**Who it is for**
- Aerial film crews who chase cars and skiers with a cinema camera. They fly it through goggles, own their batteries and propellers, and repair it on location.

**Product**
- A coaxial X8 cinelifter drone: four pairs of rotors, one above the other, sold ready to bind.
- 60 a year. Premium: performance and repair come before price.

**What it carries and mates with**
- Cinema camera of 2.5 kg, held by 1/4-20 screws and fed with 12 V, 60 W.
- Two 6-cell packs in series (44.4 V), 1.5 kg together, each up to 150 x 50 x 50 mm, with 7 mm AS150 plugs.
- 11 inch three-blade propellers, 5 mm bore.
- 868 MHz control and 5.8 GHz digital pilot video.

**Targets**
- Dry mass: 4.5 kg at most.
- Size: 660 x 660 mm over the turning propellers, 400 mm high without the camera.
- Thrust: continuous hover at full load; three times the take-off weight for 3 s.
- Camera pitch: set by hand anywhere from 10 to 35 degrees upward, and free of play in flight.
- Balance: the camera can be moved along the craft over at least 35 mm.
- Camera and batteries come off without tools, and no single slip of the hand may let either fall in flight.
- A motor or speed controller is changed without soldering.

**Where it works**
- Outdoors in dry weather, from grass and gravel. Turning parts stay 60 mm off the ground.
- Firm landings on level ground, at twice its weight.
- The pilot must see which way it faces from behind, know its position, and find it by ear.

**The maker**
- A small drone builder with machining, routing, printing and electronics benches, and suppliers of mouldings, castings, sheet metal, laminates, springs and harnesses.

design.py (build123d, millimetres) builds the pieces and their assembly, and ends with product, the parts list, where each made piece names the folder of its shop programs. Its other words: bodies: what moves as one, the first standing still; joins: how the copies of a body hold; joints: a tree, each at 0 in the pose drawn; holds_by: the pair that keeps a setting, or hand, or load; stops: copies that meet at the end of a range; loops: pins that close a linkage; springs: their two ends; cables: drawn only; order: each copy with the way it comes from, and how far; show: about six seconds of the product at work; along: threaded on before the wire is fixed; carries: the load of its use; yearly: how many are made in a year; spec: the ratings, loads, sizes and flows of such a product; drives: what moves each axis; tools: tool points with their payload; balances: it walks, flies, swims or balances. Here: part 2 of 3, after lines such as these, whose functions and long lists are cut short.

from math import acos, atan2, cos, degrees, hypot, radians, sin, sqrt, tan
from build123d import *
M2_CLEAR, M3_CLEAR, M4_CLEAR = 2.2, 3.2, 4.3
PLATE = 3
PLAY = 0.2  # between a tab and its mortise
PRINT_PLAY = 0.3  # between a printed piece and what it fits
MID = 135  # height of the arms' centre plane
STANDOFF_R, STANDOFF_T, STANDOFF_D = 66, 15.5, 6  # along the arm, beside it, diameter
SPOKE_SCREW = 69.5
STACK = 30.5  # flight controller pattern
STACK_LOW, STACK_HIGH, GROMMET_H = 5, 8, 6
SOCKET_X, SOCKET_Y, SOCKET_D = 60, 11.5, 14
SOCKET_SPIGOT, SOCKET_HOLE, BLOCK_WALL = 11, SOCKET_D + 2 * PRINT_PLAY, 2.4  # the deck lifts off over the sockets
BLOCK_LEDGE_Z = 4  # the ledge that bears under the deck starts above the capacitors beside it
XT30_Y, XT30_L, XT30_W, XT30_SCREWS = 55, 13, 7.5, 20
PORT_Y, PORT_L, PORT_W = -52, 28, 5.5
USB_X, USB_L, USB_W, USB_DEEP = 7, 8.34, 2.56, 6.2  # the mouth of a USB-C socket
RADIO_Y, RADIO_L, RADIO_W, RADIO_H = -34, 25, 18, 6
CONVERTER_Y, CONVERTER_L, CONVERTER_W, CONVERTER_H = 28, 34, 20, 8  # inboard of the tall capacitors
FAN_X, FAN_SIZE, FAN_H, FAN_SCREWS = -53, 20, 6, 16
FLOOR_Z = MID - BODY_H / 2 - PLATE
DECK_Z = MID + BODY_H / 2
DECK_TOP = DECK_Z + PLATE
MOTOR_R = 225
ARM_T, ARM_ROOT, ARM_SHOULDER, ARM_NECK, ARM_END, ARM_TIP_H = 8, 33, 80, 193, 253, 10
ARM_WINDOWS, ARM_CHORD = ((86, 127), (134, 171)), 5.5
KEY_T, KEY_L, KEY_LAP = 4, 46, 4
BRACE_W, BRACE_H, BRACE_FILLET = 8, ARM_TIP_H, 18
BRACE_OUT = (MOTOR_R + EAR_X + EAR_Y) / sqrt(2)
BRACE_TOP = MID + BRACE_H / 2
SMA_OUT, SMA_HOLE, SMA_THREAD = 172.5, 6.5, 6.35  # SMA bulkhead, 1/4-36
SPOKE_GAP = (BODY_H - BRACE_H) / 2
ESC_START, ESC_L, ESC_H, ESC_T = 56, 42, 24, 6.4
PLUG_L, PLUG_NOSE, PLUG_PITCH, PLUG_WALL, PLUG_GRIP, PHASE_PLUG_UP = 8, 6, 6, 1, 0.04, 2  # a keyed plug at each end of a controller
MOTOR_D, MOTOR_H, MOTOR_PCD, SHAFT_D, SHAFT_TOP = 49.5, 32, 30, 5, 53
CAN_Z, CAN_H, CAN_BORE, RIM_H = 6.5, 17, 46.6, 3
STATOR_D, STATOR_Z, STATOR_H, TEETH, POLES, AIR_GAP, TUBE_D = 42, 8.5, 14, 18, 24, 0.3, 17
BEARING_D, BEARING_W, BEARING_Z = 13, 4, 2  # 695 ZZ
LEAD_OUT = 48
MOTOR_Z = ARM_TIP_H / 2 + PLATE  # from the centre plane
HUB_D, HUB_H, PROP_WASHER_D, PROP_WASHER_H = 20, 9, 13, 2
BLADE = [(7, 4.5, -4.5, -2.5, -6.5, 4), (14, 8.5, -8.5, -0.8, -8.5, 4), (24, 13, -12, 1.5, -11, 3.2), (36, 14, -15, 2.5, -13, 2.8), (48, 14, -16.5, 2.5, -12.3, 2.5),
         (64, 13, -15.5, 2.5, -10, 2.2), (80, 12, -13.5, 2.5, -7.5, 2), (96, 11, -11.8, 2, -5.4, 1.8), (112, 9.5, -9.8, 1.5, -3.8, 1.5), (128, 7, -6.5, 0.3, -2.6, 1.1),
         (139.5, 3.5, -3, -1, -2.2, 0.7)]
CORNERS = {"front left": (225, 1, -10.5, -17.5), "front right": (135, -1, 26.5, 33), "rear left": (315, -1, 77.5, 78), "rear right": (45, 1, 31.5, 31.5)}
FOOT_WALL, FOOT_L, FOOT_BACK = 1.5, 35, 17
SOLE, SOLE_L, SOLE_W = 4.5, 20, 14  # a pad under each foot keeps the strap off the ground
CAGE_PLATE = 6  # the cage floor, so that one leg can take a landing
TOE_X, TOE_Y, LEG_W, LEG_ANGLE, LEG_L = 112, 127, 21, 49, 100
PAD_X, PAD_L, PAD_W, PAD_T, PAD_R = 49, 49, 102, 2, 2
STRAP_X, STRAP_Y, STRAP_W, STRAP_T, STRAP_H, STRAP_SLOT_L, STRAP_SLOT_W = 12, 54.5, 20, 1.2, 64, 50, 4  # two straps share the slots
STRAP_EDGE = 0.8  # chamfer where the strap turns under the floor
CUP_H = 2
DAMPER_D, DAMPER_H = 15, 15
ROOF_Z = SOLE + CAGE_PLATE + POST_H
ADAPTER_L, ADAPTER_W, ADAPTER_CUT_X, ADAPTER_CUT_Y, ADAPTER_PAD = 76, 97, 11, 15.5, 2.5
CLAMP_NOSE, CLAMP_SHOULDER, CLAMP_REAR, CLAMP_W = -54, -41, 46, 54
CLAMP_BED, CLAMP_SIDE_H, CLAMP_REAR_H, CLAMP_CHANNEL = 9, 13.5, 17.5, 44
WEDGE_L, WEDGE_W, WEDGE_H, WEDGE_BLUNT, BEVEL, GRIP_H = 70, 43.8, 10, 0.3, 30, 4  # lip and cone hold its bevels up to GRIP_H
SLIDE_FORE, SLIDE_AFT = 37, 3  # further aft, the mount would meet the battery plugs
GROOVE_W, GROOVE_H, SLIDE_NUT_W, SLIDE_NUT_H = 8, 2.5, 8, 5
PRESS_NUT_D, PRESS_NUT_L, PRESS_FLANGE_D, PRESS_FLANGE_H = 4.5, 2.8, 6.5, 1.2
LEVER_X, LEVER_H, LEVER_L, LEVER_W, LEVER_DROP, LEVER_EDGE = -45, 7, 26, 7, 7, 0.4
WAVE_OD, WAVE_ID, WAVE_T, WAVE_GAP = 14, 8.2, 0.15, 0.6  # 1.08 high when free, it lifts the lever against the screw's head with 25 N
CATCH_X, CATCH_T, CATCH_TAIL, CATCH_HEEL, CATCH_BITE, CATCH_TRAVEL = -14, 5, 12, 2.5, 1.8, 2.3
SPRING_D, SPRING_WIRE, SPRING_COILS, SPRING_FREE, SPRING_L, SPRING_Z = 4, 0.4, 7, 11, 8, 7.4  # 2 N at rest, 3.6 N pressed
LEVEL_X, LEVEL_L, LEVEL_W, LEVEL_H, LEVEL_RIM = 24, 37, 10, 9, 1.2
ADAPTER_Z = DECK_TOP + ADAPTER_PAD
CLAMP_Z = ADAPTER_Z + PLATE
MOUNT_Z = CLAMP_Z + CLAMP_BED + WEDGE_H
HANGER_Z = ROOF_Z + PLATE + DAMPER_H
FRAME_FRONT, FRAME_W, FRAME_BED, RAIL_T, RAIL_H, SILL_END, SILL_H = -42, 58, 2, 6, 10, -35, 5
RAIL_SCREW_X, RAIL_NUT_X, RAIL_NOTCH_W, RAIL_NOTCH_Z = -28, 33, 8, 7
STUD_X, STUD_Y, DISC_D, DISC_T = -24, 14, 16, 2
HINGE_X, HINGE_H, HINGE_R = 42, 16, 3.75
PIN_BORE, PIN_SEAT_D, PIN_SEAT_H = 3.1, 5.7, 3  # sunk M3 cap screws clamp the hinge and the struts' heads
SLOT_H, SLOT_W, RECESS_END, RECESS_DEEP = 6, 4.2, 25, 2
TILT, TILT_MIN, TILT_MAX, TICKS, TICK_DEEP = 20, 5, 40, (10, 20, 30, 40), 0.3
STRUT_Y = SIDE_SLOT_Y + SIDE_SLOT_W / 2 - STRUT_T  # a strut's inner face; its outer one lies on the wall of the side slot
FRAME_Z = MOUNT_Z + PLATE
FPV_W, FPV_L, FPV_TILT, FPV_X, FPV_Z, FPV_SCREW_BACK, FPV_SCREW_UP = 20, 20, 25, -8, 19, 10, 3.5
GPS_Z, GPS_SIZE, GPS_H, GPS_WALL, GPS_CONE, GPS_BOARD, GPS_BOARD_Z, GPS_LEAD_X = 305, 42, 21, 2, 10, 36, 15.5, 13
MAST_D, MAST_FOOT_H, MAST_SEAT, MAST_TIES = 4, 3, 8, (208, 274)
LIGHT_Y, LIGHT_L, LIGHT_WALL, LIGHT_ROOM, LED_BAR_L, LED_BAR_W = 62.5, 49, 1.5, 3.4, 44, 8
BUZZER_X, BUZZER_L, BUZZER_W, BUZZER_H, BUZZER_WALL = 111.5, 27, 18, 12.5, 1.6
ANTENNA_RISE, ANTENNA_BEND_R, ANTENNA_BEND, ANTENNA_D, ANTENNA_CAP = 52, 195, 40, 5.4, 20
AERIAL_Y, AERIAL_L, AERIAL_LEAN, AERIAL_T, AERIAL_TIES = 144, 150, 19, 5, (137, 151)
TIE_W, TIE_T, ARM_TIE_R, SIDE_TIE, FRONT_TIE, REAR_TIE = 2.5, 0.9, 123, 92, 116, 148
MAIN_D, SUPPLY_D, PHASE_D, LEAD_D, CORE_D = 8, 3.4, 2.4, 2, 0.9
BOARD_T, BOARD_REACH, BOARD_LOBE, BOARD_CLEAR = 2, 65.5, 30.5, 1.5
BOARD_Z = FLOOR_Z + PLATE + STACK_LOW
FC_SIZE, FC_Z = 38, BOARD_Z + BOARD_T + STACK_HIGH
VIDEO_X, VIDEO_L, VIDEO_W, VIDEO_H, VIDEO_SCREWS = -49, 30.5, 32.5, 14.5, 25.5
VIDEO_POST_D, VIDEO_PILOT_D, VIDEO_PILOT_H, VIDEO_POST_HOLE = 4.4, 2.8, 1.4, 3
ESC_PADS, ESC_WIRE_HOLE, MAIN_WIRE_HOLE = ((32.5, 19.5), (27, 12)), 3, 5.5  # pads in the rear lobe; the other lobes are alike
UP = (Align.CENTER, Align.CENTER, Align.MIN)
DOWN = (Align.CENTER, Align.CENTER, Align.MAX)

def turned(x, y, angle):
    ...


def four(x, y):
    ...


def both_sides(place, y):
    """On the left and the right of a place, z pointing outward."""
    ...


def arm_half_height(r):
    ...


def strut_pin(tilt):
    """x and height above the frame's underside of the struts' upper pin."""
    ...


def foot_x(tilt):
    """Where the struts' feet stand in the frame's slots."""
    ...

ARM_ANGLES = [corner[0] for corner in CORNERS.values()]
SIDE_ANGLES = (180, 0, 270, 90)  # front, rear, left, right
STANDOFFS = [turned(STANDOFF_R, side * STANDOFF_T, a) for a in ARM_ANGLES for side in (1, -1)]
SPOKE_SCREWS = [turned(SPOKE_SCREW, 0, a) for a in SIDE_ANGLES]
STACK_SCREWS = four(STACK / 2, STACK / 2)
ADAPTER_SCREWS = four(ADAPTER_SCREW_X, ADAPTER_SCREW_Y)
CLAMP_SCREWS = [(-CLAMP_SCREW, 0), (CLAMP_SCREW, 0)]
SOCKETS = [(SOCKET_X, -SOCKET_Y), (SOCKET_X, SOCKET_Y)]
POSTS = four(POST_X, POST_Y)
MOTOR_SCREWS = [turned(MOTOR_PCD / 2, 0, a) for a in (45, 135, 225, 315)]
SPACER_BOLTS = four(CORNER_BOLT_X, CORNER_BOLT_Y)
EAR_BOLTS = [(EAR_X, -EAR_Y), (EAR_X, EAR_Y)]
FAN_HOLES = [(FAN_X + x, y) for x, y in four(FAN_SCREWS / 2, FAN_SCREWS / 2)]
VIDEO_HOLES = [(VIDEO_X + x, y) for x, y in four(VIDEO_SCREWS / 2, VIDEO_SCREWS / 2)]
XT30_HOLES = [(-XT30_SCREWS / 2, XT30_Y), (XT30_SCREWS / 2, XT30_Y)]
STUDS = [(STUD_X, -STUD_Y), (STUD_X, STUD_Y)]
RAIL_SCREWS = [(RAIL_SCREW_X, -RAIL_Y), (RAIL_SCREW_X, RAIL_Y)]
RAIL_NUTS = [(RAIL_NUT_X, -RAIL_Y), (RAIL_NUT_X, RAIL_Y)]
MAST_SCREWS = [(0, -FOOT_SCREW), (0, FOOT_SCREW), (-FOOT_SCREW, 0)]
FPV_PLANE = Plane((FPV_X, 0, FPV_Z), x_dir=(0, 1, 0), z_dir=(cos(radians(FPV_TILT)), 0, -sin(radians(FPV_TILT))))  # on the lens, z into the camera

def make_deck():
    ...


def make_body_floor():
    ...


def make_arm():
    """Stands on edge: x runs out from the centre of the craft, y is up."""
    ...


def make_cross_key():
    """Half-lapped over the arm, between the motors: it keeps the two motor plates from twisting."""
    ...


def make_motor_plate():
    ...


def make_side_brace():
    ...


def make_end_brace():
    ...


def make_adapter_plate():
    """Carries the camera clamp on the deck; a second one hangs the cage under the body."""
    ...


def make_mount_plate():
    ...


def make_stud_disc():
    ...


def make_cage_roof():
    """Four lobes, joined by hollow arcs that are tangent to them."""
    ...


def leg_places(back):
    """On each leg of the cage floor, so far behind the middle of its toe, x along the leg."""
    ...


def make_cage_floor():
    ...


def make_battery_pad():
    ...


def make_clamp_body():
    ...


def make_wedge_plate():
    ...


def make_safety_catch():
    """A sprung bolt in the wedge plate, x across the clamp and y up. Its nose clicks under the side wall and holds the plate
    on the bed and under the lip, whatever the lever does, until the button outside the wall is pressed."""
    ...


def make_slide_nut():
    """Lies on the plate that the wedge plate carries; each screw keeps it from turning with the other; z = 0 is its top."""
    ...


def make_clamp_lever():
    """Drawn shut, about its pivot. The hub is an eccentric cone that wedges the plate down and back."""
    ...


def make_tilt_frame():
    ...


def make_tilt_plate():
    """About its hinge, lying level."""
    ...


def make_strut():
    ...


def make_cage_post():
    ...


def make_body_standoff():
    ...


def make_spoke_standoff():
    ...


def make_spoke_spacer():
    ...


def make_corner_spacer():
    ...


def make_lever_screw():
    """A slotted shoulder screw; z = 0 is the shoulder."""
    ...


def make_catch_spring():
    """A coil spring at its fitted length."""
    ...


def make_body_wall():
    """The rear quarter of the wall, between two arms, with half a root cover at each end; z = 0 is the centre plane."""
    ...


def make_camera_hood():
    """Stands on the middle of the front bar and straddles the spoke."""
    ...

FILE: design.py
def make_gps_housing():
    inside = GPS_SIZE - 2 * GPS_WALL
    with BuildPart() as housing:
        with BuildSketch():
            RectangleRounded(GPS_SIZE, GPS_SIZE, 4)
        extrude(amount=GPS_H)
        fillet(housing.edges().group_by(Axis.Z)[0], 1.5)
        Cone(MAST_D, 3 * MAST_D, GPS_CONE, align=DOWN)
        with BuildSketch(Plane.XY.offset(GPS_WALL)):
            RectangleRounded(inside, inside, 2)
        extrude(amount=GPS_H, mode=Mode.SUBTRACT)
        with BuildSketch(Plane.XY.offset(GPS_WALL)):  # corner posts for the receiver
            with Locations(four(STACK / 2 + 0.75, STACK / 2 + 0.75)):
                RectangleRounded(8, 8, 2)
            with Locations(STACK_SCREWS):
                Circle(2.3 / 2, mode=Mode.SUBTRACT)  # pilots for 2.9 tapping screws
        extrude(amount=GPS_BOARD_Z - GPS_WALL)
        Cylinder((MAST_D + PRINT_PLAY) / 2, GPS_CONE, align=DOWN, mode=Mode.SUBTRACT)
        with BuildSketch():  # the lead's plug passes here
            with Locations((GPS_LEAD_X, 0)):
                RectangleRounded(5, 11, 1.5)
        extrude(amount=GPS_CONE / 2, both=True, mode=Mode.SUBTRACT)
        with Locations(Location((GPS_SIZE / 2, 0, GPS_BOARD_Z - 2), (0, 90, 0))):  # the status lamp shows here
            Cylinder(1.8, 3 * GPS_WALL, mode=Mode.SUBTRACT)
    return housing.part


def make_light_sleeve():
    """Pushed along the rear bar; z = 0 is the centre plane."""
    with BuildPart() as sleeve:
        with BuildSketch(Plane.XZ):
            with Locations((LIGHT_ROOM / 2, 0)):
                RectangleRounded(BRACE_W + LIGHT_ROOM + 2 * LIGHT_WALL, BRACE_H + 2 * LIGHT_WALL, 1.2)
                Rectangle(BRACE_W + LIGHT_ROOM, LED_BAR_W + 0.4, mode=Mode.SUBTRACT)
            with Locations((0, -PRINT_PLAY / 2)):
                Rectangle(BRACE_W + PRINT_PLAY, BRACE_H + PRINT_PLAY, mode=Mode.SUBTRACT)
        extrude(amount=LIGHT_L / 2, both=True)
        with BuildSketch(Plane.YZ):
            SlotOverall(32, 5)
        extrude(amount=BRACE_W + LIGHT_ROOM, mode=Mode.SUBTRACT)
    return sleeve.part


def make_buzzer_holder():
    """Pushed along the rear spoke; z = 0 is the spoke's top."""
    with BuildPart() as holder:
        Box(BUZZER_L, BUZZER_W, BUZZER_H, align=UP)
        Box(BUZZER_L, BRACE_W + 2 * BUZZER_WALL + 2, BRACE_H + 2.7, align=DOWN)
        fillet(holder.edges().filter_by(Axis.X).group_by(Axis.Z)[-1], 1)
        Box(BUZZER_L, BRACE_W + PRINT_PLAY, BRACE_H + PRINT_PLAY, align=DOWN, mode=Mode.SUBTRACT)
        with Locations((-BUZZER_WALL, 0, BUZZER_H / 2)):
            Box(BUZZER_L, BUZZER_W - 2 * BUZZER_WALL, BUZZER_H - 2 * BUZZER_WALL, mode=Mode.SUBTRACT)
        with Locations([(s * 8, 0, -BRACE_H - 2.7) for s in (-1, 1)]):  # seats for cable ties
            Box(3, BUZZER_W, 2.4, mode=Mode.SUBTRACT)
        with Locations((4, 0, BUZZER_H)):  # sound hole
            Cylinder(1.3, 3 * BUZZER_WALL, mode=Mode.SUBTRACT)
        with Locations([Location((BUZZER_L / 2, s * 4, BUZZER_H / 2), (0, 90, 0)) for s in (-1, 1)]):  # lamp and button
            Cylinder(2.2, 3 * BUZZER_WALL, mode=Mode.SUBTRACT)
    return holder.part


def make_foot():
    with BuildPart() as foot:
        with BuildSketch(Plane.YZ):
            RectangleRounded(LEG_W + 2 * FOOT_WALL, CAGE_PLATE + 2 * FOOT_WALL, 1.2)
            with Locations((0, PRINT_PLAY / 2)):
                Rectangle(LEG_W + PRINT_PLAY, CAGE_PLATE + PRINT_PLAY, mode=Mode.SUBTRACT)
        extrude(amount=FOOT_L / 2, both=True)
        with BuildSketch(Plane.XY.offset(-CAGE_PLATE / 2 - FOOT_WALL)):
            RectangleRounded(SOLE_L, SOLE_W, 5)
        extrude(amount=FOOT_WALL - SOLE)
        fillet(foot.edges().group_by(Axis.Z)[0], 2)
    return foot.part


def make_socket_block():
    """Threaded on the rear spoke's spacer, it takes the push and pull of the battery plugs; z = 0 is the spoke's top."""
    with BuildPart() as block:
        with BuildSketch():
            for x, y in SOCKETS:
                SlotCenterPoint(((x + SPOKE_SCREW) / 2, y / 2), (x, y), STANDOFF_D + 2 * BLOCK_WALL)
        extrude(amount=SPOKE_GAP - PRINT_PLAY / 2)
        with BuildSketch(Plane.XY.offset(BLOCK_LEDGE_Z)):
            with Locations(SOCKETS):
                Circle(SOCKET_D / 2 + BLOCK_WALL / 2)
        extrude(amount=SPOKE_GAP - PRINT_PLAY / 2 - BLOCK_LEDGE_Z)
        with Locations(SOCKETS):
            Cylinder(SOCKET_D / 2, SPOKE_GAP + PLATE, align=UP)
            Hole((SOCKET_SPIGOT + PRINT_PLAY) / 2)
        with Locations((SPOKE_SCREW, 0)):
            Hole((STANDOFF_D + PRINT_PLAY) / 2)
    return block.part


# ---------------------------------------------------------------- power board
def board_outline():
    """Four lobes that lie between the arms."""
    side = ARM_T / 2 + BOARD_CLEAR
    lobe = [turned(ARM_ROOT - BOARD_CLEAR, -side, 45), (BOARD_LOBE + side * sqrt(2), BOARD_LOBE), (BOARD_REACH, BOARD_LOBE)]
    lobe = [(x, -y) for x, y in lobe] + lobe[::-1]
    with BuildSketch() as outline:
        Polygon(*[turned(x, y, a) for a in (0, 90, 180, 270) for x, y in lobe], align=None)
        fillet(outline.vertices(), 2)
    return outline.sketch


def esc_pads(arm_angle, side):
    """Where plus and minus of the controller on one side of an arm meet the board."""
    return [turned(x, -side * y, arm_angle + side * 45) for x, y in ESC_PADS[::side]]


def make_power_board():
    outline = board_outline()
    with BuildPart() as board:
        extrude(outline, amount=BOARD_T)
        with Locations(STACK_SCREWS):
            Hole(M3_CLEAR / 2)
        with Locations(VIDEO_HOLES):
            Hole(VIDEO_POST_HOLE / 2)
        with Locations(CLAMP_SCREWS):  # a key reaches the cage clamp's screws
            Hole(M4_CLEAR / 2)
        with Locations([pad for a in ARM_ANGLES for side in (1, -1) for pad in esc_pads(a, side)]):
            Hole(ESC_WIRE_HOLE / 2)
        with Locations(SOCKETS):
            Hole(MAIN_WIRE_HOLE / 2)
    return board.part


# ---------------------------------------------------------------- bought: motor and propeller
def make_motor_base():
    with BuildPart() as base:
        with BuildSketch():
            Circle(11)
            for angle in (45, 135):
                SlotCenterToCenter(MOTOR_PCD, 5, rotation=angle)
        extrude(amount=3)
        with Locations(MOTOR_SCREWS):
            Cylinder(2.8, CAN_Z - 0.5, align=UP)
        Cylinder(TUBE_D / 2 + 1, STATOR_Z, align=UP)
        Cylinder(TUBE_D / 2, STATOR_Z + STATOR_H, align=UP)
        with BuildSketch(Plane.YZ.offset(-LEAD_OUT)):  # the sleeve round the three phase leads
            with Locations((0, 3)):
                SlotOverall(9, 5)
        extrude(amount=LEAD_OUT - TUBE_D / 2 + 1)
        Hole(BEARING_D / 2 - 1)
        Cylinder(BEARING_D / 2, BEARING_Z + BEARING_W, align=UP, mode=Mode.SUBTRACT)
        with Locations((0, 0, STATOR_Z + STATOR_H)):
            Cylinder(BEARING_D / 2, BEARING_W, align=DOWN, mode=Mode.SUBTRACT)
        with Locations(MOTOR_SCREWS):
            Hole(3 / 2)  # M3
    return base.part


TOOTH_W, YOKE_R, SHOE_R = 2.2, 11, 20


def make_motor_stator():
    with BuildPart() as stator:
        with BuildSketch(Plane.XY.offset(STATOR_Z)):
            Circle(STATOR_D / 2)
            Circle(SHOE_R, mode=Mode.SUBTRACT)
            with PolarLocations(SHOE_R, TEETH, 180 / TEETH):
                Rectangle(4, 1.6, mode=Mode.SUBTRACT)
            with PolarLocations((YOKE_R + SHOE_R) / 2, TEETH):
                Rectangle(SHOE_R - YOKE_R + 1, TOOTH_W)
            Circle(YOKE_R)
            Circle(TUBE_D / 2, mode=Mode.SUBTRACT)
        extrude(amount=STATOR_H)
    return stator.part


def make_motor_winding():
    inner, outer, end_turn = YOKE_R + 0.5, SHOE_R - 0.5, 2
    with BuildPart() as coil:
        for r, width in ((inner, 3.7), (outer, 6.2)):
            with BuildSketch(Plane.YZ.offset(r)):
                with Locations((0, STATOR_Z + STATOR_H / 2)):
                    RectangleRounded(width, STATOR_H + 2 * end_turn, 1.7)
        loft()
        with Locations((inner, 0, STATOR_Z)):
            Box(2 * SHOE_R, TOOTH_W, STATOR_H, align=UP, mode=Mode.SUBTRACT)
    with BuildPart() as winding:
        with PolarLocations(0, TEETH):
            add(coil.part)
        with BuildSketch(Plane.XY.offset(STATOR_Z + STATOR_H + 0.2)):  # the links from coil to coil
            Circle(inner + 0.6)
            Circle(inner - 1.5, mode=Mode.SUBTRACT)
        extrude(amount=1)
    return winding.part


def make_motor_bearing():
    with BuildPart() as bearing:
        Cylinder(BEARING_D / 2, BEARING_W, align=UP)
        with BuildSketch(Plane.XY, Plane.XY.offset(BEARING_W)):  # the shields
            Circle(BEARING_D / 2 - 1)
            Circle(SHAFT_D / 2 + 1.2, mode=Mode.SUBTRACT)
        extrude(amount=0.3, both=True, mode=Mode.SUBTRACT)
        Hole(SHAFT_D / 2 + 0.02)
    return bearing.part


def make_motor_can():
    with BuildPart() as can:
        with BuildSketch(Plane.XY.offset(CAN_Z)):
            Circle(MOTOR_D / 2)
            Circle(CAN_BORE / 2, mode=Mode.SUBTRACT)
        extrude(amount=CAN_H)
    return can.part


def make_motor_magnets():
    bore = STATOR_D / 2 + AIR_GAP
    with BuildPart() as magnets:
        with BuildSketch(Plane.XY.offset(STATOR_Z)):
            Circle(CAN_BORE / 2)
            Circle(bore, mode=Mode.SUBTRACT)
            with PolarLocations(bore, POLES):
                Rectangle(3.2, 1, mode=Mode.SUBTRACT)
        extrude(amount=STATOR_H)
    return magnets.part


def make_motor_bell():
    rim, tube_top = CAN_Z + CAN_H, STATOR_Z + STATOR_H
    with BuildPart() as bell:
        with BuildSketch(Plane.XZ):
            Polygon((4, MOTOR_H - 5), (CAN_BORE / 2 + 0.5, rim + 0.8), (CAN_BORE / 2 + 0.5, rim + RIM_H - 0.4), (4, MOTOR_H - 0.4), align=None)
        spoke = extrude(amount=1.1, both=True, mode=Mode.PRIVATE)
        with PolarLocations(0, 6, 15):
            add(spoke)
        with BuildSketch(Plane.XZ):
            Polygon((SHAFT_D / 2, tube_top + 0.05), (3.6, tube_top + 0.05), (3.6, tube_top + 2), (7, tube_top + 4), (7, MOTOR_H), (SHAFT_D / 2, MOTOR_H), align=None)
            with Locations((CAN_BORE / 2, rim)):
                Rectangle((MOTOR_D - CAN_BORE) / 2, RIM_H, align=Align.MIN)
            with Locations((MOTOR_D / 2, rim + RIM_H / 2)):
                RegularPolygon(0.4, 4, mode=Mode.SUBTRACT)
        revolve(axis=Axis.Z)
    return bell.part


def make_motor_shaft():
    with BuildPart() as shaft:
        with Locations((0, 0, BEARING_Z - 0.05)):
            Cylinder(3.6, 1.5, align=DOWN)  # the retainer under the lower bearing
            Cylinder(SHAFT_D / 2, SHAFT_TOP - BEARING_Z + 0.05, align=UP)
        fillet(shaft.edges().group_by(Axis.Z)[-1], 1.2)
    return shaft.part


def propeller(hand):
    """Three twisted blades; z = 0 is the hub's top. hand 1 lifts when it turns anticlockwise."""
    with BuildPart() as blade:
        for r, lead_y, trail_y, lead_z, trail_z, thick in BLADE:
            lead, trail = Vector(hand * lead_y, lead_z), Vector(hand * trail_y, trail_z)
            up = (lead - trail).normalized().rotate(Axis.Z, 90 * hand) * thick
            back = [(1, 0.06), (0.65, 0.55), (0.3, 0.75), (0.08, 0.45), (0, 0), (0.08, -0.25), (0.3, -0.25), (0.65, -0.05), (1, -0.06)]  # share of chord, of thickness
            with BuildSketch(Plane.YZ.offset(r)):
                with BuildLine():
                    foil = Spline([lead + (trail - lead) * u + up * v for u, v in back], tangents=None)
                    Line(foil @ 1, foil @ 0)
                make_face()
        loft()
    with BuildPart() as prop:
        Cylinder(HUB_D / 2, HUB_H, align=DOWN)
        with PolarLocations(0, 3):
            add(blade.part)
        Hole(SHAFT_D / 2 + 0.02)
    return prop.part


def make_propeller_ccw():
    return propeller(1)


def make_propeller_cw():
    return propeller(-1)


def make_prop_washer():
    with BuildPart() as washer:
        Cylinder(PROP_WASHER_D / 2, PROP_WASHER_H, align=UP)
        chamfer(washer.edges().group_by(Axis.Z)[-1], 1.2)
        Hole(SHAFT_D / 2 + 0.1)
    return washer.part


# ---------------------------------------------------------------- bought: electronics
def plug_nose_sketch(poles, grip=0.0):
    """Two cut corners key it."""
    with BuildSketch() as nose:
        Rectangle(poles * PLUG_PITCH - 2 * PLUG_WALL + grip, ESC_T - 2 * PLUG_WALL + grip)
        chamfer(nose.vertices().group_by(Axis.X)[-1], 1.5)
    return nose.sketch


# on the controller's ends, z into it
SUPPLY_PORT = Plane((0, 0, ESC_T / 2), x_dir=(0, 1, 0), z_dir=(1, 0, 0))
PHASE_PORT = Plane((ESC_L, -PHASE_PLUG_UP, ESC_T / 2), x_dir=(0, 1, 0), z_dir=(-1, 0, 0))


def make_speed_controller():
    """Lies on the arm's face, fins outward, x along the arm."""
    sockets = [SUPPLY_PORT * plug_nose_sketch(2), PHASE_PORT * plug_nose_sketch(3)]
    with BuildPart() as esc:
        Box(ESC_L, ESC_H, ESC_T, align=(Align.MIN, Align.CENTER, Align.MIN))
        with Locations((ESC_L / 2, 0, ESC_T)), GridLocations(0, 3.6, 1, 6):
            Box(ESC_L - 2 * (PLUG_NOSE + PLUG_WALL), 1.8, 4, mode=Mode.SUBTRACT)
        for socket in sockets:
            extrude(socket, amount=PLUG_NOSE, mode=Mode.SUBTRACT)
    return esc.part


def keyed_plug(poles):
    """z = 0 is its shoulder."""
    nose = plug_nose_sketch(poles, PLUG_GRIP)
    with BuildPart() as plug:
        with BuildSketch():
            RectangleRounded(poles * PLUG_PITCH, ESC_T - 2 * PLAY, 1.5)
        extrude(amount=-PLUG_L)
        extrude(nose, amount=PLUG_NOSE - PLAY)
        chamfer(plug.edges().group_by(Axis.Z)[-1], 0.5)
    return plug.part


def make_supply_plug():
    return keyed_plug(2)


def make_phase_plug():
    return keyed_plug(3)


def make_flight_controller():
    """With its four grommets."""
    with BuildPart() as fc:
        with BuildSketch(Plane.XY.offset(GROMMET_H / 2)):
            RectangleRounded(FC_SIZE, FC_SIZE, 3.5)
        extrude(amount=0.8, both=True)
        with Locations(STACK_SCREWS):
            Cylinder(3, GROMMET_H, align=UP)
            Hole(M3_CLEAR / 2)
        with Locations((0, 0, GROMMET_H / 2 + 0.8)):
            Box(10, 10, 1.4, align=UP)  # processor
            with PolarLocations(FC_SIZE / 2 - 2.2, 4):
                Box(4.4, 20, 3, align=UP)  # keyed 1 mm sockets
    return fc.part


def make_video_unit():
    with BuildPart() as unit:
        with BuildSketch():
            RectangleRounded(VIDEO_L, VIDEO_W, 2)
        extrude(amount=VIDEO_H)
        with Locations((0, 0, VIDEO_H)), GridLocations(3.4, 0, 6, 1):
            Box(1.6, VIDEO_W - 10, 2, mode=Mode.SUBTRACT)
        with Locations(four(VIDEO_SCREWS / 2, VIDEO_SCREWS / 2)):
            Hole(M2_CLEAR / 2)
    return unit.part


def make_video_post():
    """Soldered under the power board, it stands on the body floor; z = 0 is the board's underside."""
    with BuildPart() as post:
        Cylinder(VIDEO_POST_D / 2, STACK_LOW, align=DOWN)
        Cylinder(VIDEO_PILOT_D / 2, VIDEO_PILOT_H, align=UP)
        Hole(2 / 2)  # M2
    return post.part


def make_fan():
    with BuildPart() as fan:
        with BuildSketch():
            RectangleRounded(FAN_SIZE, FAN_SIZE, 2)
            Circle(FAN_SIZE / 2 - 0.8, mode=Mode.SUBTRACT)
            Circle(4.5)
            with PolarLocations(7, 5):
                Rectangle(6, 1.2, rotation=25)
        extrude(amount=-FAN_H)
        with Locations(four(FAN_SCREWS / 2, FAN_SCREWS / 2)):
            Hole(2 / 2)  # M2
    return fan.part


def make_radio_receiver():
    """Taped under the deck."""
    with BuildPart() as radio:
        Box(RADIO_L, RADIO_W, RADIO_H, align=DOWN)
    return radio.part


def make_camera_converter():
    """Taped under the deck, fins down."""
    with BuildPart() as converter:
        Box(CONVERTER_L, CONVERTER_W, CONVERTER_H, align=DOWN)
        with Locations((0, 0, -CONVERTER_H)), GridLocations(0, 3.6, 1, 5):
            Box(CONVERTER_L - 8, 1.8, 4, mode=Mode.SUBTRACT)
    return converter.part


def make_service_socket():
    """The flight controller's USB-C socket and serial pins, in the deck's slot; z = 0 is the deck's underside."""
    with BuildPart() as socket:
        Box(PORT_L + 4, PORT_W + 7, 4, align=DOWN)
        with BuildSketch():
            with Locations((-USB_X, 0)):
                SlotOverall(USB_L + 0.6, USB_W + 0.6)
        extrude(amount=PLATE)
        with BuildSketch(Plane.XY.offset(PLATE)):
            with Locations((-USB_X, 0)):
                SlotOverall(USB_L, USB_W)
                Rectangle(6.7, 0.7, mode=Mode.SUBTRACT)  # the tongue
        extrude(amount=-USB_DEEP, mode=Mode.SUBTRACT)
        with Locations((USB_X / 2, 0)), GridLocations(2.54, 0, 4, 1):
            Box(0.9, 3, 1.6, align=UP)
    return socket.part


def make_fpv_camera():
    """z runs from the lens into the body."""
    with BuildPart() as camera:
        with BuildSketch():
            RectangleRounded(FPV_W - 1.5, FPV_W - 1.5, 7)
        extrude(amount=5)
        with BuildSketch(Plane.XY.offset(5)):
            RectangleRounded(FPV_W, FPV_W, 2.5)
        extrude(amount=FPV_L - 5)
        Cone(7.8, 6.5, 1.2, align=UP, mode=Mode.SUBTRACT)
        with Locations((0, 0, 7)):
            Sphere(6.8)
        with Locations([Location((s * FPV_W / 2, up, FPV_SCREW_BACK), (0, 90 * s, 0)) for s in (-1, 1) for up in (-FPV_SCREW_UP, FPV_SCREW_UP)]):
            Cylinder(2 / 2, 4, align=DOWN, mode=Mode.SUBTRACT)  # M2
    return camera.part


def make_gps_board():
    with BuildPart() as board:
        with BuildSketch():
            RectangleRounded(GPS_BOARD, GPS_BOARD, 2.5)
        extrude(amount=1.6)
        Box(16, 12, 2.5, align=DOWN)
        with Locations((GPS_LEAD_X, 0, 0)):
            Box(5, 10, 4, align=DOWN)  # keyed socket
        with Locations(STACK_SCREWS):
            Hole(M3_CLEAR / 2)
    return board.part


def make_gps_patch():
    with BuildPart() as patch:
        with BuildSketch(Plane.XY.offset(1.6)):
            RectangleRounded(25, 25, 3)
        extrude(amount=4)
        with Locations((-1.5, -1.5, 5.6)):
            Cylinder(1.5, 0.4, align=UP)
    return patch.part


def make_mast_foot():
    with BuildPart() as foot:
        with BuildSketch():
            Circle(8)
            for x, y in MAST_SCREWS:
                SlotCenterPoint((x / 2, y / 2), (x, y), 7.5)
        extrude(amount=MAST_FOOT_H)
        with BuildSketch(Plane.XZ):  # the knurled collet nut
            Polygon((0, MAST_FOOT_H), (5, MAST_FOOT_H), (5, 5), (6.3, 5), (6.3, 16), (5.8, 16.5), (3.4, 31.5), (0, 31.5), align=None)
        revolve(axis=Axis.Z)
        with PolarLocations(6.3, 16), Locations((0, 0, 10.5)):
            Box(0.6, 0.6, 9, rotation=(0, 0, 45), mode=Mode.SUBTRACT)
        with Locations((0, 0, MAST_SEAT)):
            Cylinder(MAST_D / 2 + 0.05, 30, align=UP, mode=Mode.SUBTRACT)
        with Locations(MAST_SCREWS):
            Hole(M3_CLEAR / 2)
    return foot.part


def make_mast():
    with BuildPart() as mast:
        Cylinder(MAST_D / 2, GPS_Z - BRACE_TOP - MAST_SEAT, align=UP)
    return mast.part


def make_led_bar():
    """Its back lies on x = 0."""
    with BuildPart() as bar:
        Box(1.4, LED_BAR_L, LED_BAR_W, align=(Align.MIN, Align.CENTER, Align.CENTER))
        with Locations((1.4, 0, 0)), GridLocations(0, 6, 1, 5):
            Box(1.6, 5, 5, align=(Align.MIN, Align.CENTER, Align.CENTER))
    return bar.part


def make_buzzer():
    with BuildPart() as buzzer:
        Box(BUZZER_L - BUZZER_WALL, BUZZER_W - 2 * BUZZER_WALL - PRINT_PLAY, BUZZER_H - 2 * BUZZER_WALL - PRINT_PLAY, align=UP)
        with Locations((-(BUZZER_L - BUZZER_WALL) / 2, 0, 4)):
            Box(4, 6, 3)  # keyed socket
    return buzzer.part


def socket_shell(diameter, height, bore):
    """AS150 housing; z = 0 is the deck's top."""
    with BuildPart() as shell:
        Cylinder(SOCKET_D / 2, 2, align=UP)
        Cylinder(diameter / 2, height, align=UP)
        Cylinder(SOCKET_SPIGOT / 2, 8, align=DOWN)
        with Locations((0, 0, height)):
            Cylinder(bore / 2, height - 4, align=DOWN, mode=Mode.SUBTRACT)
        Hole(7 / 2)
    return shell.part


def make_plus_socket():
    return socket_shell(12.3, 20.3, 10)


def make_minus_socket():
    shell = socket_shell(13.4, 14.5, 11.6)
    with BuildPart() as ribbed:
        add(shell)
        with Locations([(0, 0, z) for z in (4, 6.5, 9)]):
            Torus(6.9, 0.5, mode=Mode.SUBTRACT)
    return ribbed.part


SOCKET_CUP = 12  # solder cups end this far under the deck's top


def make_plus_contact():
    with BuildPart() as contact:
        with Locations((0, 0, -SOCKET_CUP)):
            Cylinder(7 / 2, SOCKET_CUP + 4, align=UP)
        with Locations((0, 0, 4)):
            Cylinder(4.6, 14.5, align=UP)
        with Locations((0, 0, 6)):
            Cylinder(7 / 2, 14, align=UP, mode=Mode.SUBTRACT)
    return contact.part


def make_minus_contact():
    with BuildPart() as contact:
        with Locations((0, 0, -SOCKET_CUP)):
            Cylinder(7 / 2, SOCKET_CUP + 12, align=UP)
        fillet(contact.edges().group_by(Axis.Z)[-1], 2)
    return contact.part


def make_camera_socket():
    """XT30 for a panel, screwed under the deck; z = 0 is the deck's underside."""
    with BuildPart() as socket:
        with BuildSketch():
            SlotCenterToCenter(XT30_SCREWS, XT30_W - 1)
        extrude(amount=-3)
        with BuildSketch(Plane.XY.offset(-7)):
            RectangleRounded(XT30_L, XT30_W, 1.2)
        extrude(amount=7 + PLATE + 0.5)
        with Locations((0, 0, PLATE + 0.5)):
            Box(XT30_L - 2.4, XT30_W - 2.4, 5, align=DOWN, mode=Mode.SUBTRACT)
            with Locations((-2.5, 0), (2.5, 0)):
                Cylinder(1, 5, align=DOWN)
        with Locations((-XT30_SCREWS / 2, 0), (XT30_SCREWS / 2, 0)):
            Hole(2 / 2)  # M2
    return socket.part


def make_sma_socket():
    """z = 0 is the brace's top."""
    with BuildPart() as socket:
        with Locations((0, 0, -BRACE_H)):
            Cylinder(SMA_THREAD / 2, BRACE_H + 7, align=UP)
            Cylinder(1.8, 6, align=DOWN)
        with BuildSketch(Plane.XY.offset(-BRACE_H)):
            RegularPolygon(4, 6, major_radius=False)
        extrude(amount=-2)
    return socket.part


def make_sma_nut():
    return nut(SMA_THREAD, 8, 2)


ANTENNA_Z = 2.5


def make_video_antenna():
    sleeve = 68
    with BuildPart() as antenna:
        with BuildLine(Plane.XZ):
            stem = Line((0, 10), (0, ANTENNA_RISE))
            bow = JernArc(stem @ 1, (0, 1), ANTENNA_BEND_R, -ANTENNA_BEND)
        with BuildSketch(Plane.XY.offset(10)):
            Circle(ANTENNA_D / 2)
        sweep()
        with BuildSketch(Plane.XZ):  # the plug under its heat-shrink sleeve
            Polygon((0, 5), (SMA_THREAD / 2, 5), (SMA_THREAD / 2, 0), (4.5, 0), (4.5, 9), (3.7, 13), (3.7, 26), (4.1, 27), (4.1, 31), (3.7, 32), (3.7, sleeve), (0, sleeve), align=None)
        revolve(axis=Axis.Z)
        with Locations(Location(bow @ 1, (0, ANTENNA_BEND, 0))):
            Cone(ANTENNA_D / 2 + 0.3, 3.8, 7, align=DOWN)
            Cone(5.2, 6.5, ANTENNA_CAP - 5, align=UP)
            with Locations((0, 0, ANTENNA_CAP - 5)):
                Cylinder(6.5, 5, align=UP)
    return antenna.part


def make_control_aerial():
    """A dipole that leans outward, toward +y."""
    with BuildPart() as aerial:
        Box(AERIAL_T, 20, BRACE_H)
        with Locations(Location((0, 0, 0), (-AERIAL_LEAN, 0, 0))):
            Cylinder(0.7, AERIAL_L)
            Cylinder(1.7, 36)
            with Locations((0, 0, AERIAL_L / 2 - 7), (0, 0, 7 - AERIAL_L / 2)):
                Cylinder(1.5, 15)
    return aerial.part


# ---------------------------------------------------------------- bought: small parts
def make_spirit_level():
    """z = 0 is the underside of its holder."""
    with BuildPart() as level:
        with BuildSketch(Plane.XY.offset(LEVEL_RIM)):
            RectangleRounded(LEVEL_L - 2 * LEVEL_RIM, LEVEL_W - 2 * LEVEL_RIM, 2.5)
        extrude(amount=LEVEL_H - LEVEL_RIM)
    return level.part


def make_level_holder():
    vial = make_spirit_level()
    with BuildPart() as holder:
        with BuildSketch():
            RectangleRounded(LEVEL_L, LEVEL_W, 2.5 + LEVEL_RIM)
        extrude(amount=LEVEL_H)
        add(vial, mode=Mode.SUBTRACT)
    return holder.part


def make_wave_washer():
    """Three waves, at their working height."""
    rise = (WAVE_GAP - WAVE_T) / 2
    rims = [Edge.make_spline([(*turned(d / 2, 0, a), rise + rise * cos(radians(3 * a))) for a in range(0, 360, 10)], periodic=True) for d in (WAVE_ID, WAVE_OD)]
    with BuildPart() as washer:
        extrude(Face.make_surface_from_curves(*rims), amount=WAVE_T, dir=(0, 0, 1))
    return washer.part


def make_battery_strap():
    """Closed round the cage floor between its slots, with room for the packs."""
    half = STRAP_Y - STRAP_SLOT_W / 2 + STRAP_T
    with BuildPart() as strap:
        with BuildSketch(Plane.YZ) as loop:
            Rectangle(2 * half, STRAP_H, align=(Align.CENTER, Align.MIN))
            fillet(loop.vertices().group_by(Axis.Y)[-1], 14)
            fillet(loop.vertices().group_by(Axis.Y)[0], STRAP_T + STRAP_EDGE)
            offset(amount=-STRAP_T, mode=Mode.SUBTRACT)
        extrude(amount=STRAP_W / 2, both=True)
        with Locations((0, -half, STRAP_H / 2)):
            Box(STRAP_W + 4, 3, 9)  # buckle
    return strap.part


def make_rubber_mount():
    """Cushions the landing; in flight the cage hangs on the screw through it."""
    return ring(M3_CLEAR, DAMPER_D, DAMPER_H)


def make_rail_nut():
    """A press nut, its flange on z = 0; the knurl of its barrel is left plain."""
    with BuildPart() as insert:
        Cylinder(PRESS_FLANGE_D / 2, PRESS_FLANGE_H, align=UP)
        Cylinder(PRESS_NUT_D / 2, PRESS_NUT_L, align=DOWN)
        Hole(3 / 2)  # M3
    return insert.part


def cable_tie(outline, head_at, head_angle):
    """A 2.5 mm tie, drawn closed round a sketch of what it holds."""
    with BuildPart() as tie:
        with BuildSketch():
            add(outline)
            offset(amount=TIE_T)
            add(outline, mode=Mode.SUBTRACT)
        extrude(amount=TIE_W / 2, both=True)
        with Locations(Location(head_at, head_angle)), Locations((0.4, 0)):
            Box(3.4, 4.4, 4.2, align=(Align.MIN, Align.CENTER, Align.CENTER))
    return tie.part

def spoke_tie(extra):
    """Round a spoke, what lies against its +x side, and a lead on each side."""
    w, h, bulge = BRACE_W / 2, BRACE_H / 2, LEAD_D + 0.6
    with BuildSketch() as held:
        Polygon((-w, -h), (w + extra, -h), (w + extra + bulge, -0.6), (w + extra + bulge, 2.6), (w + extra, h), (-w, h), (-w - bulge, 2.6), (-w - bulge, -0.6), align=None)
    return cable_tie(held.sketch, (0, -h), -90)


def make_spoke_tie():
    return spoke_tie(0)


def make_aerial_tie():
    return spoke_tie(AERIAL_T)


def make_arm_tie():
    """Round one chord of an arm and the three phase leads beside it; y = 0 is the chord's outer edge."""
    w, side, top, low = ARM_T / 2, ARM_T / 2 + PHASE_D + 0.8, 0.15, -ARM_CHORD - 0.2
    with BuildSketch() as held:
        Polygon((-w, low), (w, low - 1.4), (side, low - 1.4), (side, top + 1.2), (w, top + 1.2), (-w, top), align=None)
    return cable_tie(held.sketch, (-w, low / 2), 180)


def make_mast_tie():
    with BuildSketch() as held:
        SlotCenterPoint((1.5, 0), (3, 0), MAST_D)
    return cable_tie(held.sketch, (3 + MAST_D / 2, 0), 0)


def ring(bore, outside, height):
    with BuildPart() as washer:
        Cylinder(outside / 2, height, align=UP)
        Hole(bore / 2)
    return washer.part


def make_deck_washer():
    with BuildPart() as washer:
        Cone(4.2, 3.3, CUP_H, align=UP)
        Hole(M3_CLEAR / 2)
    return washer.part


def make_roof_washer():
    with BuildPart() as washer:
        Cone(5, 4, CUP_H, align=UP)
        with Locations((0, 0, CUP_H)):
            CounterSinkHole(M3_CLEAR / 2, 6.72 / 2, counter_sink_angle=90)
    return washer.part


HEADS = {("ISO4762", 3): (5.5, 3, 2.5), ("ISO7380", 3): (5.7, 1.65, 2), ("ISO7380", 4): (7.6, 2.2, 2.5), ("ISO10642", 3): (6.72, 1.86, 2),
         ("ISO4762", 2): (3.8, 2, 1.5), ("ISO10642", 2): (4.48, 1.24, 1.3), ("TAPPING", 2.9): (5.5, 2.4, 2)}  # diameter, height, key


def screw(standard, d, length):
    head, height, key = HEADS[standard, d]
    top = 0 if standard == "ISO10642" else height
    with BuildPart() as bolt:
        Cylinder(d / 2, length, align=DOWN)
        chamfer(bolt.edges().group_by(Axis.Z)[0], 0.12 * d)
        if standard == "ISO10642":
            Cone(d / 2, head / 2, height, align=DOWN)
        elif standard == "ISO4762":
            Cylinder(head / 2, height, align=UP)
            chamfer(bolt.edges().group_by(Axis.Z)[-1], 0.08 * d)
        else:
            with BuildSketch(Plane.XZ):
                with BuildLine():
                    Polyline((0.24 * head, height), (0, height), (0, 0), (head / 2, 0), (head / 2, 0.18 * height))
                    SagittaArc((0.24 * head, height), (head / 2, 0.18 * height), 0.04 * head)
                make_face()
            revolve(axis=Axis.Z)
        with BuildSketch(Plane.XY.offset(top)):
            RegularPolygon(key / 2, 6, major_radius=False)
        extrude(amount=-0.55 * key, mode=Mode.SUBTRACT)
    return bolt.part


def nut(d, across, height, collar=0.0):
    with BuildPart() as hexagon:
        with BuildSketch():
            RegularPolygon(across / 2, 6, major_radius=False)
        extrude(amount=height)
        if collar:
            with Locations((0, 0, height)):
                Cone(0.47 * across, 0.4 * across, collar, align=UP)
        Hole(d / 2)
    return hexagon.part


# ---------------------------------------------------------------- places
OVER = Rot(180, 0, 0)
ARMS = [Pos(0, 0, MID) * Rot(0, 0, a) for a in ARM_ANGLES]  # x out along the arm
HALVES = [arm * Rot(turn, 0, 0) for arm in ARMS for turn in (0, 180)]  # upper and lower half of each corner
MOTORS = [half * Pos(MOTOR_R, 0, MOTOR_Z) for half in HALVES]
ROTORS = [(f"{level} {name}", sense * way, angle) for name, (_, sense, *angles) in CORNERS.items() for level, way, angle in zip(("upper", "lower"), (1, -1), angles)]
PROPS = [Pos(motor.position.X, motor.position.Y, MID + (MOTOR_Z + MOTOR_H + HUB_H if i % 2 == 0 else -MOTOR_Z - MOTOR_H)) * Rot(0, 0, ROTORS[i][2]) for i, motor in enumerate(MOTORS)]
FRONT, REAR, LEFT, RIGHT = SIDES = [Rot(0, 0, a) for a in SIDE_ANGLES]
HOOD, MAST = Pos(-BRACE_OUT, 0, BRACE_TOP), Pos(BRACE_OUT, 0, BRACE_TOP)
GPS_UNIT = Pos(BRACE_OUT, 0, GPS_Z + GPS_BOARD_Z)
CLAMPS = [Pos(0, 0, CLAMP_Z), Pos(0, 0, FLOOR_Z) * OVER]  # for the camera; for the cage, upside down
SLIDES = [CLAMPS[0] * Pos((SLIDE_FORE - SLIDE_AFT) / 2, 0, 0), CLAMPS[1]]
BEDS = [clamp * Pos(0, 0, CLAMP_BED) for clamp in CLAMPS]
LEVERS = [bed * Pos(LEVER_X, 0, 0) for bed in BEDS]
SPRINGS = [bed * Pos(CATCH_X, CATCH_TAIL - SPRING_L, SPRING_Z) * Rot(-90, 0, 0) for bed in BEDS]
ESCS = [half * Pos(ESC_START, ARM_T / 2, 0) * Rot(-90, 0, 0) for half in HALVES]
LEVEL = Pos(LEVEL_X, (CLAMP_W + LEVEL_W) / 2, CLAMP_Z + 3)
HINGE = Pos(HINGE_X, 0, FRAME_Z + HINGE_H) * Rot(0, TILT, 0)
PIN_AT, FOOT_AT = (strut_pin(TILT)[0], 0, FRAME_Z + strut_pin(TILT)[1]), (foot_x(TILT), 0, FRAME_Z + SLOT_H)
STRUT = Pos(PIN_AT) * Rot(90, 0, degrees(atan2(FOOT_AT[2] - PIN_AT[2], FOOT_AT[0] - PIN_AT[0])))
ACROSS = Rot(90, 90, 0)  # lays a piece's xy across the x axis, y up


def at(points, z, turn=Location()):
    return [Pos(x, y, z) * turn for x, y in points]


if __name__ == "__main__":
    arm, cross_key, motor_plate, body_wall = make_arm(), make_cross_key(), make_motor_plate(), make_body_wall()
    side_brace, end_brace, adapter_plate = make_side_brace(), make_end_brace(), make_adapter_plate()
    clamp_body, wedge_plate, clamp_lever, lever_screw, strut = make_clamp_body(), make_wedge_plate(), make_clamp_lever(), make_lever_screw(), make_strut()
    cage_post, body_standoff, spoke_standoff, spoke_spacer, corner_spacer = make_cage_post(), make_body_standoff(), make_spoke_standoff(), make_spoke_spacer(), make_corner_spacer()
    foot, battery_pad, light_sleeve, led_bar, rubber_mount = make_foot(), make_battery_pad(), make_light_sleeve(), make_led_bar(), make_rubber_mount()
    battery_strap = make_battery_strap()
    motor_base, motor_stator, motor_winding, motor_bearing = make_motor_base(), make_motor_stator(), make_motor_winding(), make_motor_bearing()
    motor_can, motor_magnets, motor_bell, motor_shaft = make_motor_can(), make_motor_magnets(), make_motor_bell(), make_motor_shaft()
    propeller_ccw, propeller_cw, prop_washer, speed_controller = make_propeller_ccw(), make_propeller_cw(), make_prop_washer(), make_speed_controller()
    sma_socket, sma_nut, video_antenna, control_aerial = make_sma_socket(), make_sma_nut(), make_video_antenna(), make_control_aerial()
    arm_ties, spoke_ties, aerial_ties, mast_ties = make_arm_tie(), make_spoke_tie(), make_aerial_tie(), make_mast_tie()
    supply_plug, phase_plug, video_post, safety_catch, catch_spring = make_supply_plug(), make_phase_plug(), make_video_post(), make_safety_catch(), make_catch_spring()
    deck_washer, roof_washer, wave_washer, adapter_pad = make_deck_washer(), make_roof_washer(), make_wave_washer(), ring(M3_CLEAR, 8, ADAPTER_PAD)
    low_spacer, high_spacer = nut(3, 5.5, STACK_LOW), nut(3, 5.5, STACK_HIGH)
    cap_m2x5, cap_m2x20 = (screw("ISO4762", 2, n) for n in (5, 20))
    cap_m3x8, cap_m3x10, cap_m3x12, cap_m3x14 = (screw("ISO4762", 3, n) for n in (8, 10, 12, 14))
    button_m3x6, button_m3x8, button_m3x12, button_m3x20, button_m3x22 = (screw("ISO7380", 3, n) for n in (6, 8, 12, 20, 22))
    button_m4x10, button_m4x16 = (screw("ISO7380", 4, n) for n in (10, 16))
    sunk_m3x12, sunk_m3x16, sunk_m3x20, sunk_m3x30 = (screw("ISO10642", 3, n) for n in (12, 16, 20, 30))
    sunk_m2x6, sunk_m2x8, tapping_9, tapping_16 = screw("ISO10642", 2, 6), screw("ISO10642", 2, 8), screw("TAPPING", 2.9, 9.5), screw("TAPPING", 2.9, 16)
    lock_m3, lock_m5, rail_nut, slide_nut = nut(3, 5.5, 2.4, 1.6), nut(5, 8, 4.7, 1.5), make_rail_nut(), make_slide_nut()

    assembly = Compound(children=[
        Pos(0, 0, FLOOR_Z) * make_body_floor(),  # Body floor-1
        Pos(0, 0, DECK_Z) * make_deck(),  # Deck-1
        *[place * ACROSS * Rot(0, -90, 0) * Pos(0, 0, -ARM_T / 2) * arm for place in ARMS],  # Arm
        *[Pos(0, 0, MID) * side * body_wall for side in SIDES],  # Body wall
        *[place * body_standoff for place in at(STANDOFFS, FLOOR_Z + PLATE)],  # Body standoff
        *[place * spoke_standoff for place in at(SPOKE_SCREWS, FLOOR_Z + PLATE)],  # Spoke standoff
        *[place * spoke_spacer for place in at(SPOKE_SCREWS, BRACE_TOP)],  # Spoke spacer
        *[place * button_m3x8 for place in at(STANDOFFS + SPOKE_SCREWS, FLOOR_Z, OVER)],  # Floor screw
        *[place * deck_washer for place in at(STANDOFFS, DECK_TOP)],  # Deck washer
        *[place * button_m3x12 for place in at(STANDOFFS, DECK_TOP + CUP_H)],  # Deck screw
        *[place * sunk_m3x30 for place in at(SPOKE_SCREWS, DECK_TOP)],  # Spoke screw
        *[Pos(0, 0, BRACE_TOP - BRACE_H) * side * end_brace for side in (FRONT, REAR)],  # End brace
        *[Pos(0, 0, BRACE_TOP - BRACE_H) * side * side_brace for side in (LEFT, RIGHT)],  # Side brace

        *[place * Pos(MOTOR_R - KEY_T / 2, 0, 0) * ACROSS * cross_key for place in ARMS],  # Cross key
        *[place * Pos(0, 0, -PLATE) * motor_plate for place in MOTORS],  # Motor plate
        *[place * Pos(MOTOR_R + x, y, -ARM_TIP_H / 2) * corner_spacer for place in ARMS for x, y in SPACER_BOLTS],  # Corner spacer
        *[place * Pos(x, y) * button_m3x8 for place in MOTORS[::2] for x, y in SPACER_BOLTS],  # Upper corner screw
        *[place * Pos(x, y) * button_m3x6 for place in MOTORS[1::2] for x, y in SPACER_BOLTS],  # Lower corner screw
        *[place * Pos(x, y) * button_m3x22 for place in MOTORS[::2] for x, y in EAR_BOLTS],  # Corner bolt
        *[place * Pos(x, y) * lock_m3 for place in MOTORS[1::2] for x, y in EAR_BOLTS],  # Corner nut
        *[place * Pos(x, y, -PLATE) * OVER * cap_m3x8 for place in MOTORS for x, y in MOTOR_SCREWS],  # Motor screw
        *[place * motor_base for place in MOTORS],  # Motor base
        *[place * motor_stator for place in MOTORS],  # Motor stator
        *[place * motor_winding for place in MOTORS],  # Motor winding
        *[place * Pos(0, 0, z) * motor_bearing for place in MOTORS for z in (BEARING_Z, STATOR_Z + STATOR_H - BEARING_W)],  # Motor bearing
        *[place * motor_shaft for place in MOTORS],  # Motor shaft
        *[place * motor_bell for place in MOTORS],  # Motor bell
        *[place * motor_can for place in MOTORS],  # Motor can
        *[place * motor_magnets for place in MOTORS],  # Motor magnets
        *[place * propeller_ccw for place, rotor in zip(PROPS, ROTORS) if rotor[1] > 0],  # Propeller CCW
        *[place * propeller_cw for place, rotor in zip(PROPS, ROTORS) if rotor[1] < 0],  # Propeller CW
        *[place * Pos(0, 0, MOTOR_H + HUB_H) * prop_washer for place in MOTORS],  # Propeller washer
        *[place * Pos(0, 0, MOTOR_H + HUB_H + PROP_WASHER_H) * lock_m5 for place in MOTORS],  # Propeller nut
        *[place * speed_controller for place in ESCS],  # Speed controller
        *[place * SUPPLY_PORT.location * supply_plug for place in ESCS],  # Supply plug
        *[place * PHASE_PORT.location * phase_plug for place in ESCS],  # Phase plug
        *[half * Pos(ARM_TIE_R, 0, arm_half_height(ARM_TIE_R)) * ACROSS * arm_ties for half in HALVES],  # Arm tie

        *[place * sunk_m3x30 for place in at(STACK_SCREWS, FLOOR_Z, OVER)],  # Stack screw
        *[place * low_spacer for place in at(STACK_SCREWS, FLOOR_Z + PLATE)],  # Low stack spacer
        Pos(0, 0, BOARD_Z) * make_power_board(),  # Power board-1
        *[place * high_spacer for place in at(STACK_SCREWS, BOARD_Z + BOARD_T)],  # High stack spacer
        Pos(0, 0, FC_Z) * make_flight_controller(),  # Flight controller-1
        *[place * lock_m3 for place in at(STACK_SCREWS, FC_Z + GROMMET_H)],  # Stack nut
        Pos(VIDEO_X, 0, BOARD_Z + BOARD_T) * make_video_unit(),  # Video unit-1
        *[place * video_post for place in at(VIDEO_HOLES, BOARD_Z)],  # Video post
        *[place * cap_m2x20 for place in at(VIDEO_HOLES, BOARD_Z + BOARD_T + VIDEO_H)],  # Video screw
        Pos(FAN_X, 0, DECK_Z) * make_fan(),  # Fan-1
        Pos(0, XT30_Y, DECK_Z) * make_camera_socket(),  # Camera socket-1
        *[place * sunk_m2x8 for place in at(FAN_HOLES, DECK_TOP)],  # Fan screw
        *[place * sunk_m2x6 for place in at(XT30_HOLES, DECK_TOP)],  # Fitting screw
        Pos(0, CONVERTER_Y, DECK_Z) * make_camera_converter(),  # Camera converter-1
        Pos(0, PORT_Y, DECK_Z) * make_service_socket(),  # Service socket-1
        Pos(0, RADIO_Y, DECK_Z) * make_radio_receiver(),  # Radio receiver-1
        Pos(0, 0, BRACE_TOP) * make_socket_block(),  # Socket block-1
        Pos(SOCKET_X, SOCKET_Y, DECK_TOP) * make_plus_socket(),  # Plus socket-1
        Pos(SOCKET_X, SOCKET_Y, DECK_TOP) * make_plus_contact(),  # Plus contact-1
        Pos(SOCKET_X, -SOCKET_Y, DECK_TOP) * make_minus_socket(),  # Minus socket-1
        Pos(SOCKET_X, -SOCKET_Y, DECK_TOP) * make_minus_contact(),  # Minus contact-1

        HOOD * make_camera_hood(),  # Camera hood-1
        *[HOOD * place * tapping_16 for place in at(MAST_SCREWS[:2], -BRACE_H, OVER)],  # Hood screw
        HOOD * FPV_PLANE.location * make_fpv_camera(),  # Pilot camera-1
        *[HOOD * FPV_PLANE.location * Location((s * (FPV_W / 2 + 2), up, FPV_SCREW_BACK), (0, 90 * s, 0)) * cap_m2x5 for s in (-1, 1) for up in (-FPV_SCREW_UP, FPV_SCREW_UP)],  # Camera screw
        MAST * make_mast_foot(),  # Mast foot-1
        *[MAST * place * button_m3x20 for place in at(MAST_SCREWS, MAST_FOOT_H)],  # Mast bolt
        *[MAST * place * lock_m3 for place in at(MAST_SCREWS, -BRACE_H, OVER)],  # Mast nut
        MAST * Pos(0, 0, MAST_SEAT) * make_mast(),  # Mast-1
        *[Pos(BRACE_OUT, 0, z) * mast_ties for z in MAST_TIES],  # Mast tie
        Pos(BRACE_OUT, 0, GPS_Z) * make_gps_housing(),  # GPS housing-1
        GPS_UNIT * make_gps_board(),  # GPS board-1
        GPS_UNIT * make_gps_patch(),  # GPS patch-1
        *[GPS_UNIT * place * tapping_9 for place in at(STACK_SCREWS, 1.6)],  # GPS screw
        *[Pos(BRACE_OUT, s * LIGHT_Y, MID) * light_sleeve for s in (-1, 1)],  # Light sleeve
        *[Pos(BRACE_OUT + BRACE_W / 2, s * LIGHT_Y, MID) * led_bar for s in (-1, 1)],  # Tail light
        Pos(BUZZER_X, 0, BRACE_TOP) * make_buzzer_holder(),  # Buzzer holder-1
        Pos(BUZZER_X - BUZZER_WALL / 2, 0, BRACE_TOP + BUZZER_WALL) * make_buzzer(),  # Buzzer-1
        *[Pos(0, s * SMA_OUT, BRACE_TOP) * sma_socket for s in (-1, 1)],  # Antenna socket
        *[Pos(0, s * SMA_OUT, BRACE_TOP) * sma_nut for s in (-1, 1)],  # Antenna nut
        *[Pos(0, s * SMA_OUT, BRACE_TOP + ANTENNA_Z) * video_antenna for s in (-1, 1)],  # Video antenna
        *[Pos((BRACE_W + AERIAL_T) / 2, s * AERIAL_Y, MID) * Rot(0, 0, 90 - 90 * s) * control_aerial for s in (-1, 1)],  # Control aerial
        *[Pos(0, s * y, MID) * Rot(90, 0, 0) * aerial_ties for s in (-1, 1) for y in AERIAL_TIES],  # Aerial tie
        *[side * Pos(r, 0, MID) * ACROSS * spoke_ties for side, r in zip(SIDES, (FRONT_TIE, REAR_TIE, SIDE_TIE, SIDE_TIE))],  # Spoke tie

        *[Pos(0, 0, z) * adapter_plate for z in (ADAPTER_Z, HANGER_Z)],  # Adapter plate
        *[place * adapter_pad for place in at(ADAPTER_SCREWS, DECK_TOP)],  # Adapter pad
        *[place * cap_m3x14 for place in at(ADAPTER_SCREWS, ADAPTER_Z + PLATE)],  # Adapter screw
        *[place * lock_m3 for place in at(ADAPTER_SCREWS, DECK_Z, OVER * Rot(0, 0, 15))],  # Adapter nut
        *[place * clamp_body for place in CLAMPS],  # Clamp body
        *[clamp * place * button_m4x10 for clamp in CLAMPS for place in at(CLAMP_SCREWS, -PLATE, OVER)],  # Clamp screw
        *[place * wedge_plate for place in BEDS],  # Wedge plate
        *[place * Pos(CATCH_X - CATCH_T / 2, 0, 0) * ACROSS * safety_catch for place in BEDS],  # Safety catch
        *[place * catch_spring for place in SPRINGS],  # Catch spring
        *[slide * Pos(0, 0, CLAMP_BED + WEDGE_H + PLATE + SLIDE_NUT_H) * slide_nut for slide in SLIDES],  # Slide nut
        *[slide * place * button_m4x16 for slide in SLIDES for place in at(CLAMP_SCREWS, CLAMP_BED + GROOVE_H, OVER)],  # Slide bolt
        *[place * wave_washer for place in LEVERS],  # Wave washer
        *[place * Pos(0, 0, WAVE_GAP) * clamp_lever for place in LEVERS],  # Clamp lever
        *[place * lever_screw for place in LEVERS],  # Lever screw
        LEVEL * make_level_holder(),  # Level holder-1
        LEVEL * make_spirit_level(),  # Spirit level-1

        Pos(0, 0, MOUNT_Z) * make_mount_plate(),  # Mount plate-1
        Pos(0, 0, FRAME_Z) * make_tilt_frame(),  # Tilt frame-1
        *[place * sunk_m3x16 for place in at(STUDS, MOUNT_Z, OVER)],  # Frame stud
        *[place * sunk_m3x20 for place in at(RAIL_NUTS, MOUNT_Z, OVER)],  # Rail stud
        Pos(STUD_X, STUD_Y, FRAME_Z + FRAME_BED) * make_stud_disc(),  # Stud disc-1
        *[Pos(x, y, FRAME_Z + z) * lock_m3 for (x, y), z in zip(STUDS + RAIL_NUTS, (FRAME_BED, FRAME_BED + DISC_T, RAIL_H, RAIL_H))],  # Frame nut
        *[place * cap_m3x12 for place in at(RAIL_SCREWS, FRAME_Z + RAIL_NOTCH_Z)],  # Rail screw
        *[place * rail_nut for place in at(RAIL_SCREWS, MOUNT_Z, OVER)],  # Rail nut
        HINGE * make_tilt_plate(),  # Tilt plate-1
        *[place * cap_m3x12 for place in both_sides(HINGE, FRAME_W / 2 - PIN_SEAT_H)],  # Hinge screw
        *[place * cap_m3x10 for place in both_sides(Pos(PIN_AT), FRAME_W / 2 - PIN_SEAT_H)],  # Strut pin
        *[STRUT * Rot(turn, 0, 0) * Pos(0, 0, STRUT_Y) * strut for turn in (0, 180)],  # Strut
        *[place * button_m4x16 for place in both_sides(Pos(FOOT_AT), FRAME_W / 2)],  # Tilt screw

        *[place * rubber_mount for place in at(ADAPTER_SCREWS, ROOF_Z + PLATE)],  # Rubber mount
        *[place * sunk_m3x30 for place in at(ADAPTER_SCREWS, ROOF_Z - CUP_H, OVER)],  # Mount screw
        *[place * lock_m3 for place in at(ADAPTER_SCREWS, HANGER_Z + PLATE)],  # Mount nut
        Pos(0, 0, ROOF_Z) * make_cage_roof(),  # Cage roof-1
        Pos(0, 0, SOLE) * make_cage_floor(),  # Cage floor-1
        *[place * cage_post for place in at(POSTS, SOLE + CAGE_PLATE)],  # Cage post
        *[place * roof_washer for place in at(POSTS, ROOF_Z + PLATE) + at(ADAPTER_SCREWS, ROOF_Z, OVER)],  # Roof washer
        *[place * sunk_m3x12 for place in at(POSTS, SOLE, OVER) + at(POSTS, ROOF_Z + PLATE + CUP_H)],  # Post screw
        *[Pos(0, 0, SOLE + CAGE_PLATE / 2) * place * foot for place in leg_places(FOOT_BACK)],  # Foot
        *[Pos(s * PAD_X, 0, SOLE + CAGE_PLATE) * battery_pad for s in (-1, 1)],  # Battery pad
        *[Pos(s * STRAP_X, 0, SOLE - STRAP_T) * Rot(0, 0, 90 - 90 * s) * battery_strap for s in (-1, 1)],  # Battery strap
    ])


# ---------------------------------------------------------------- product
def copies(piece, *numbers):
    return [f"{piece}-{n}" for n in numbers]
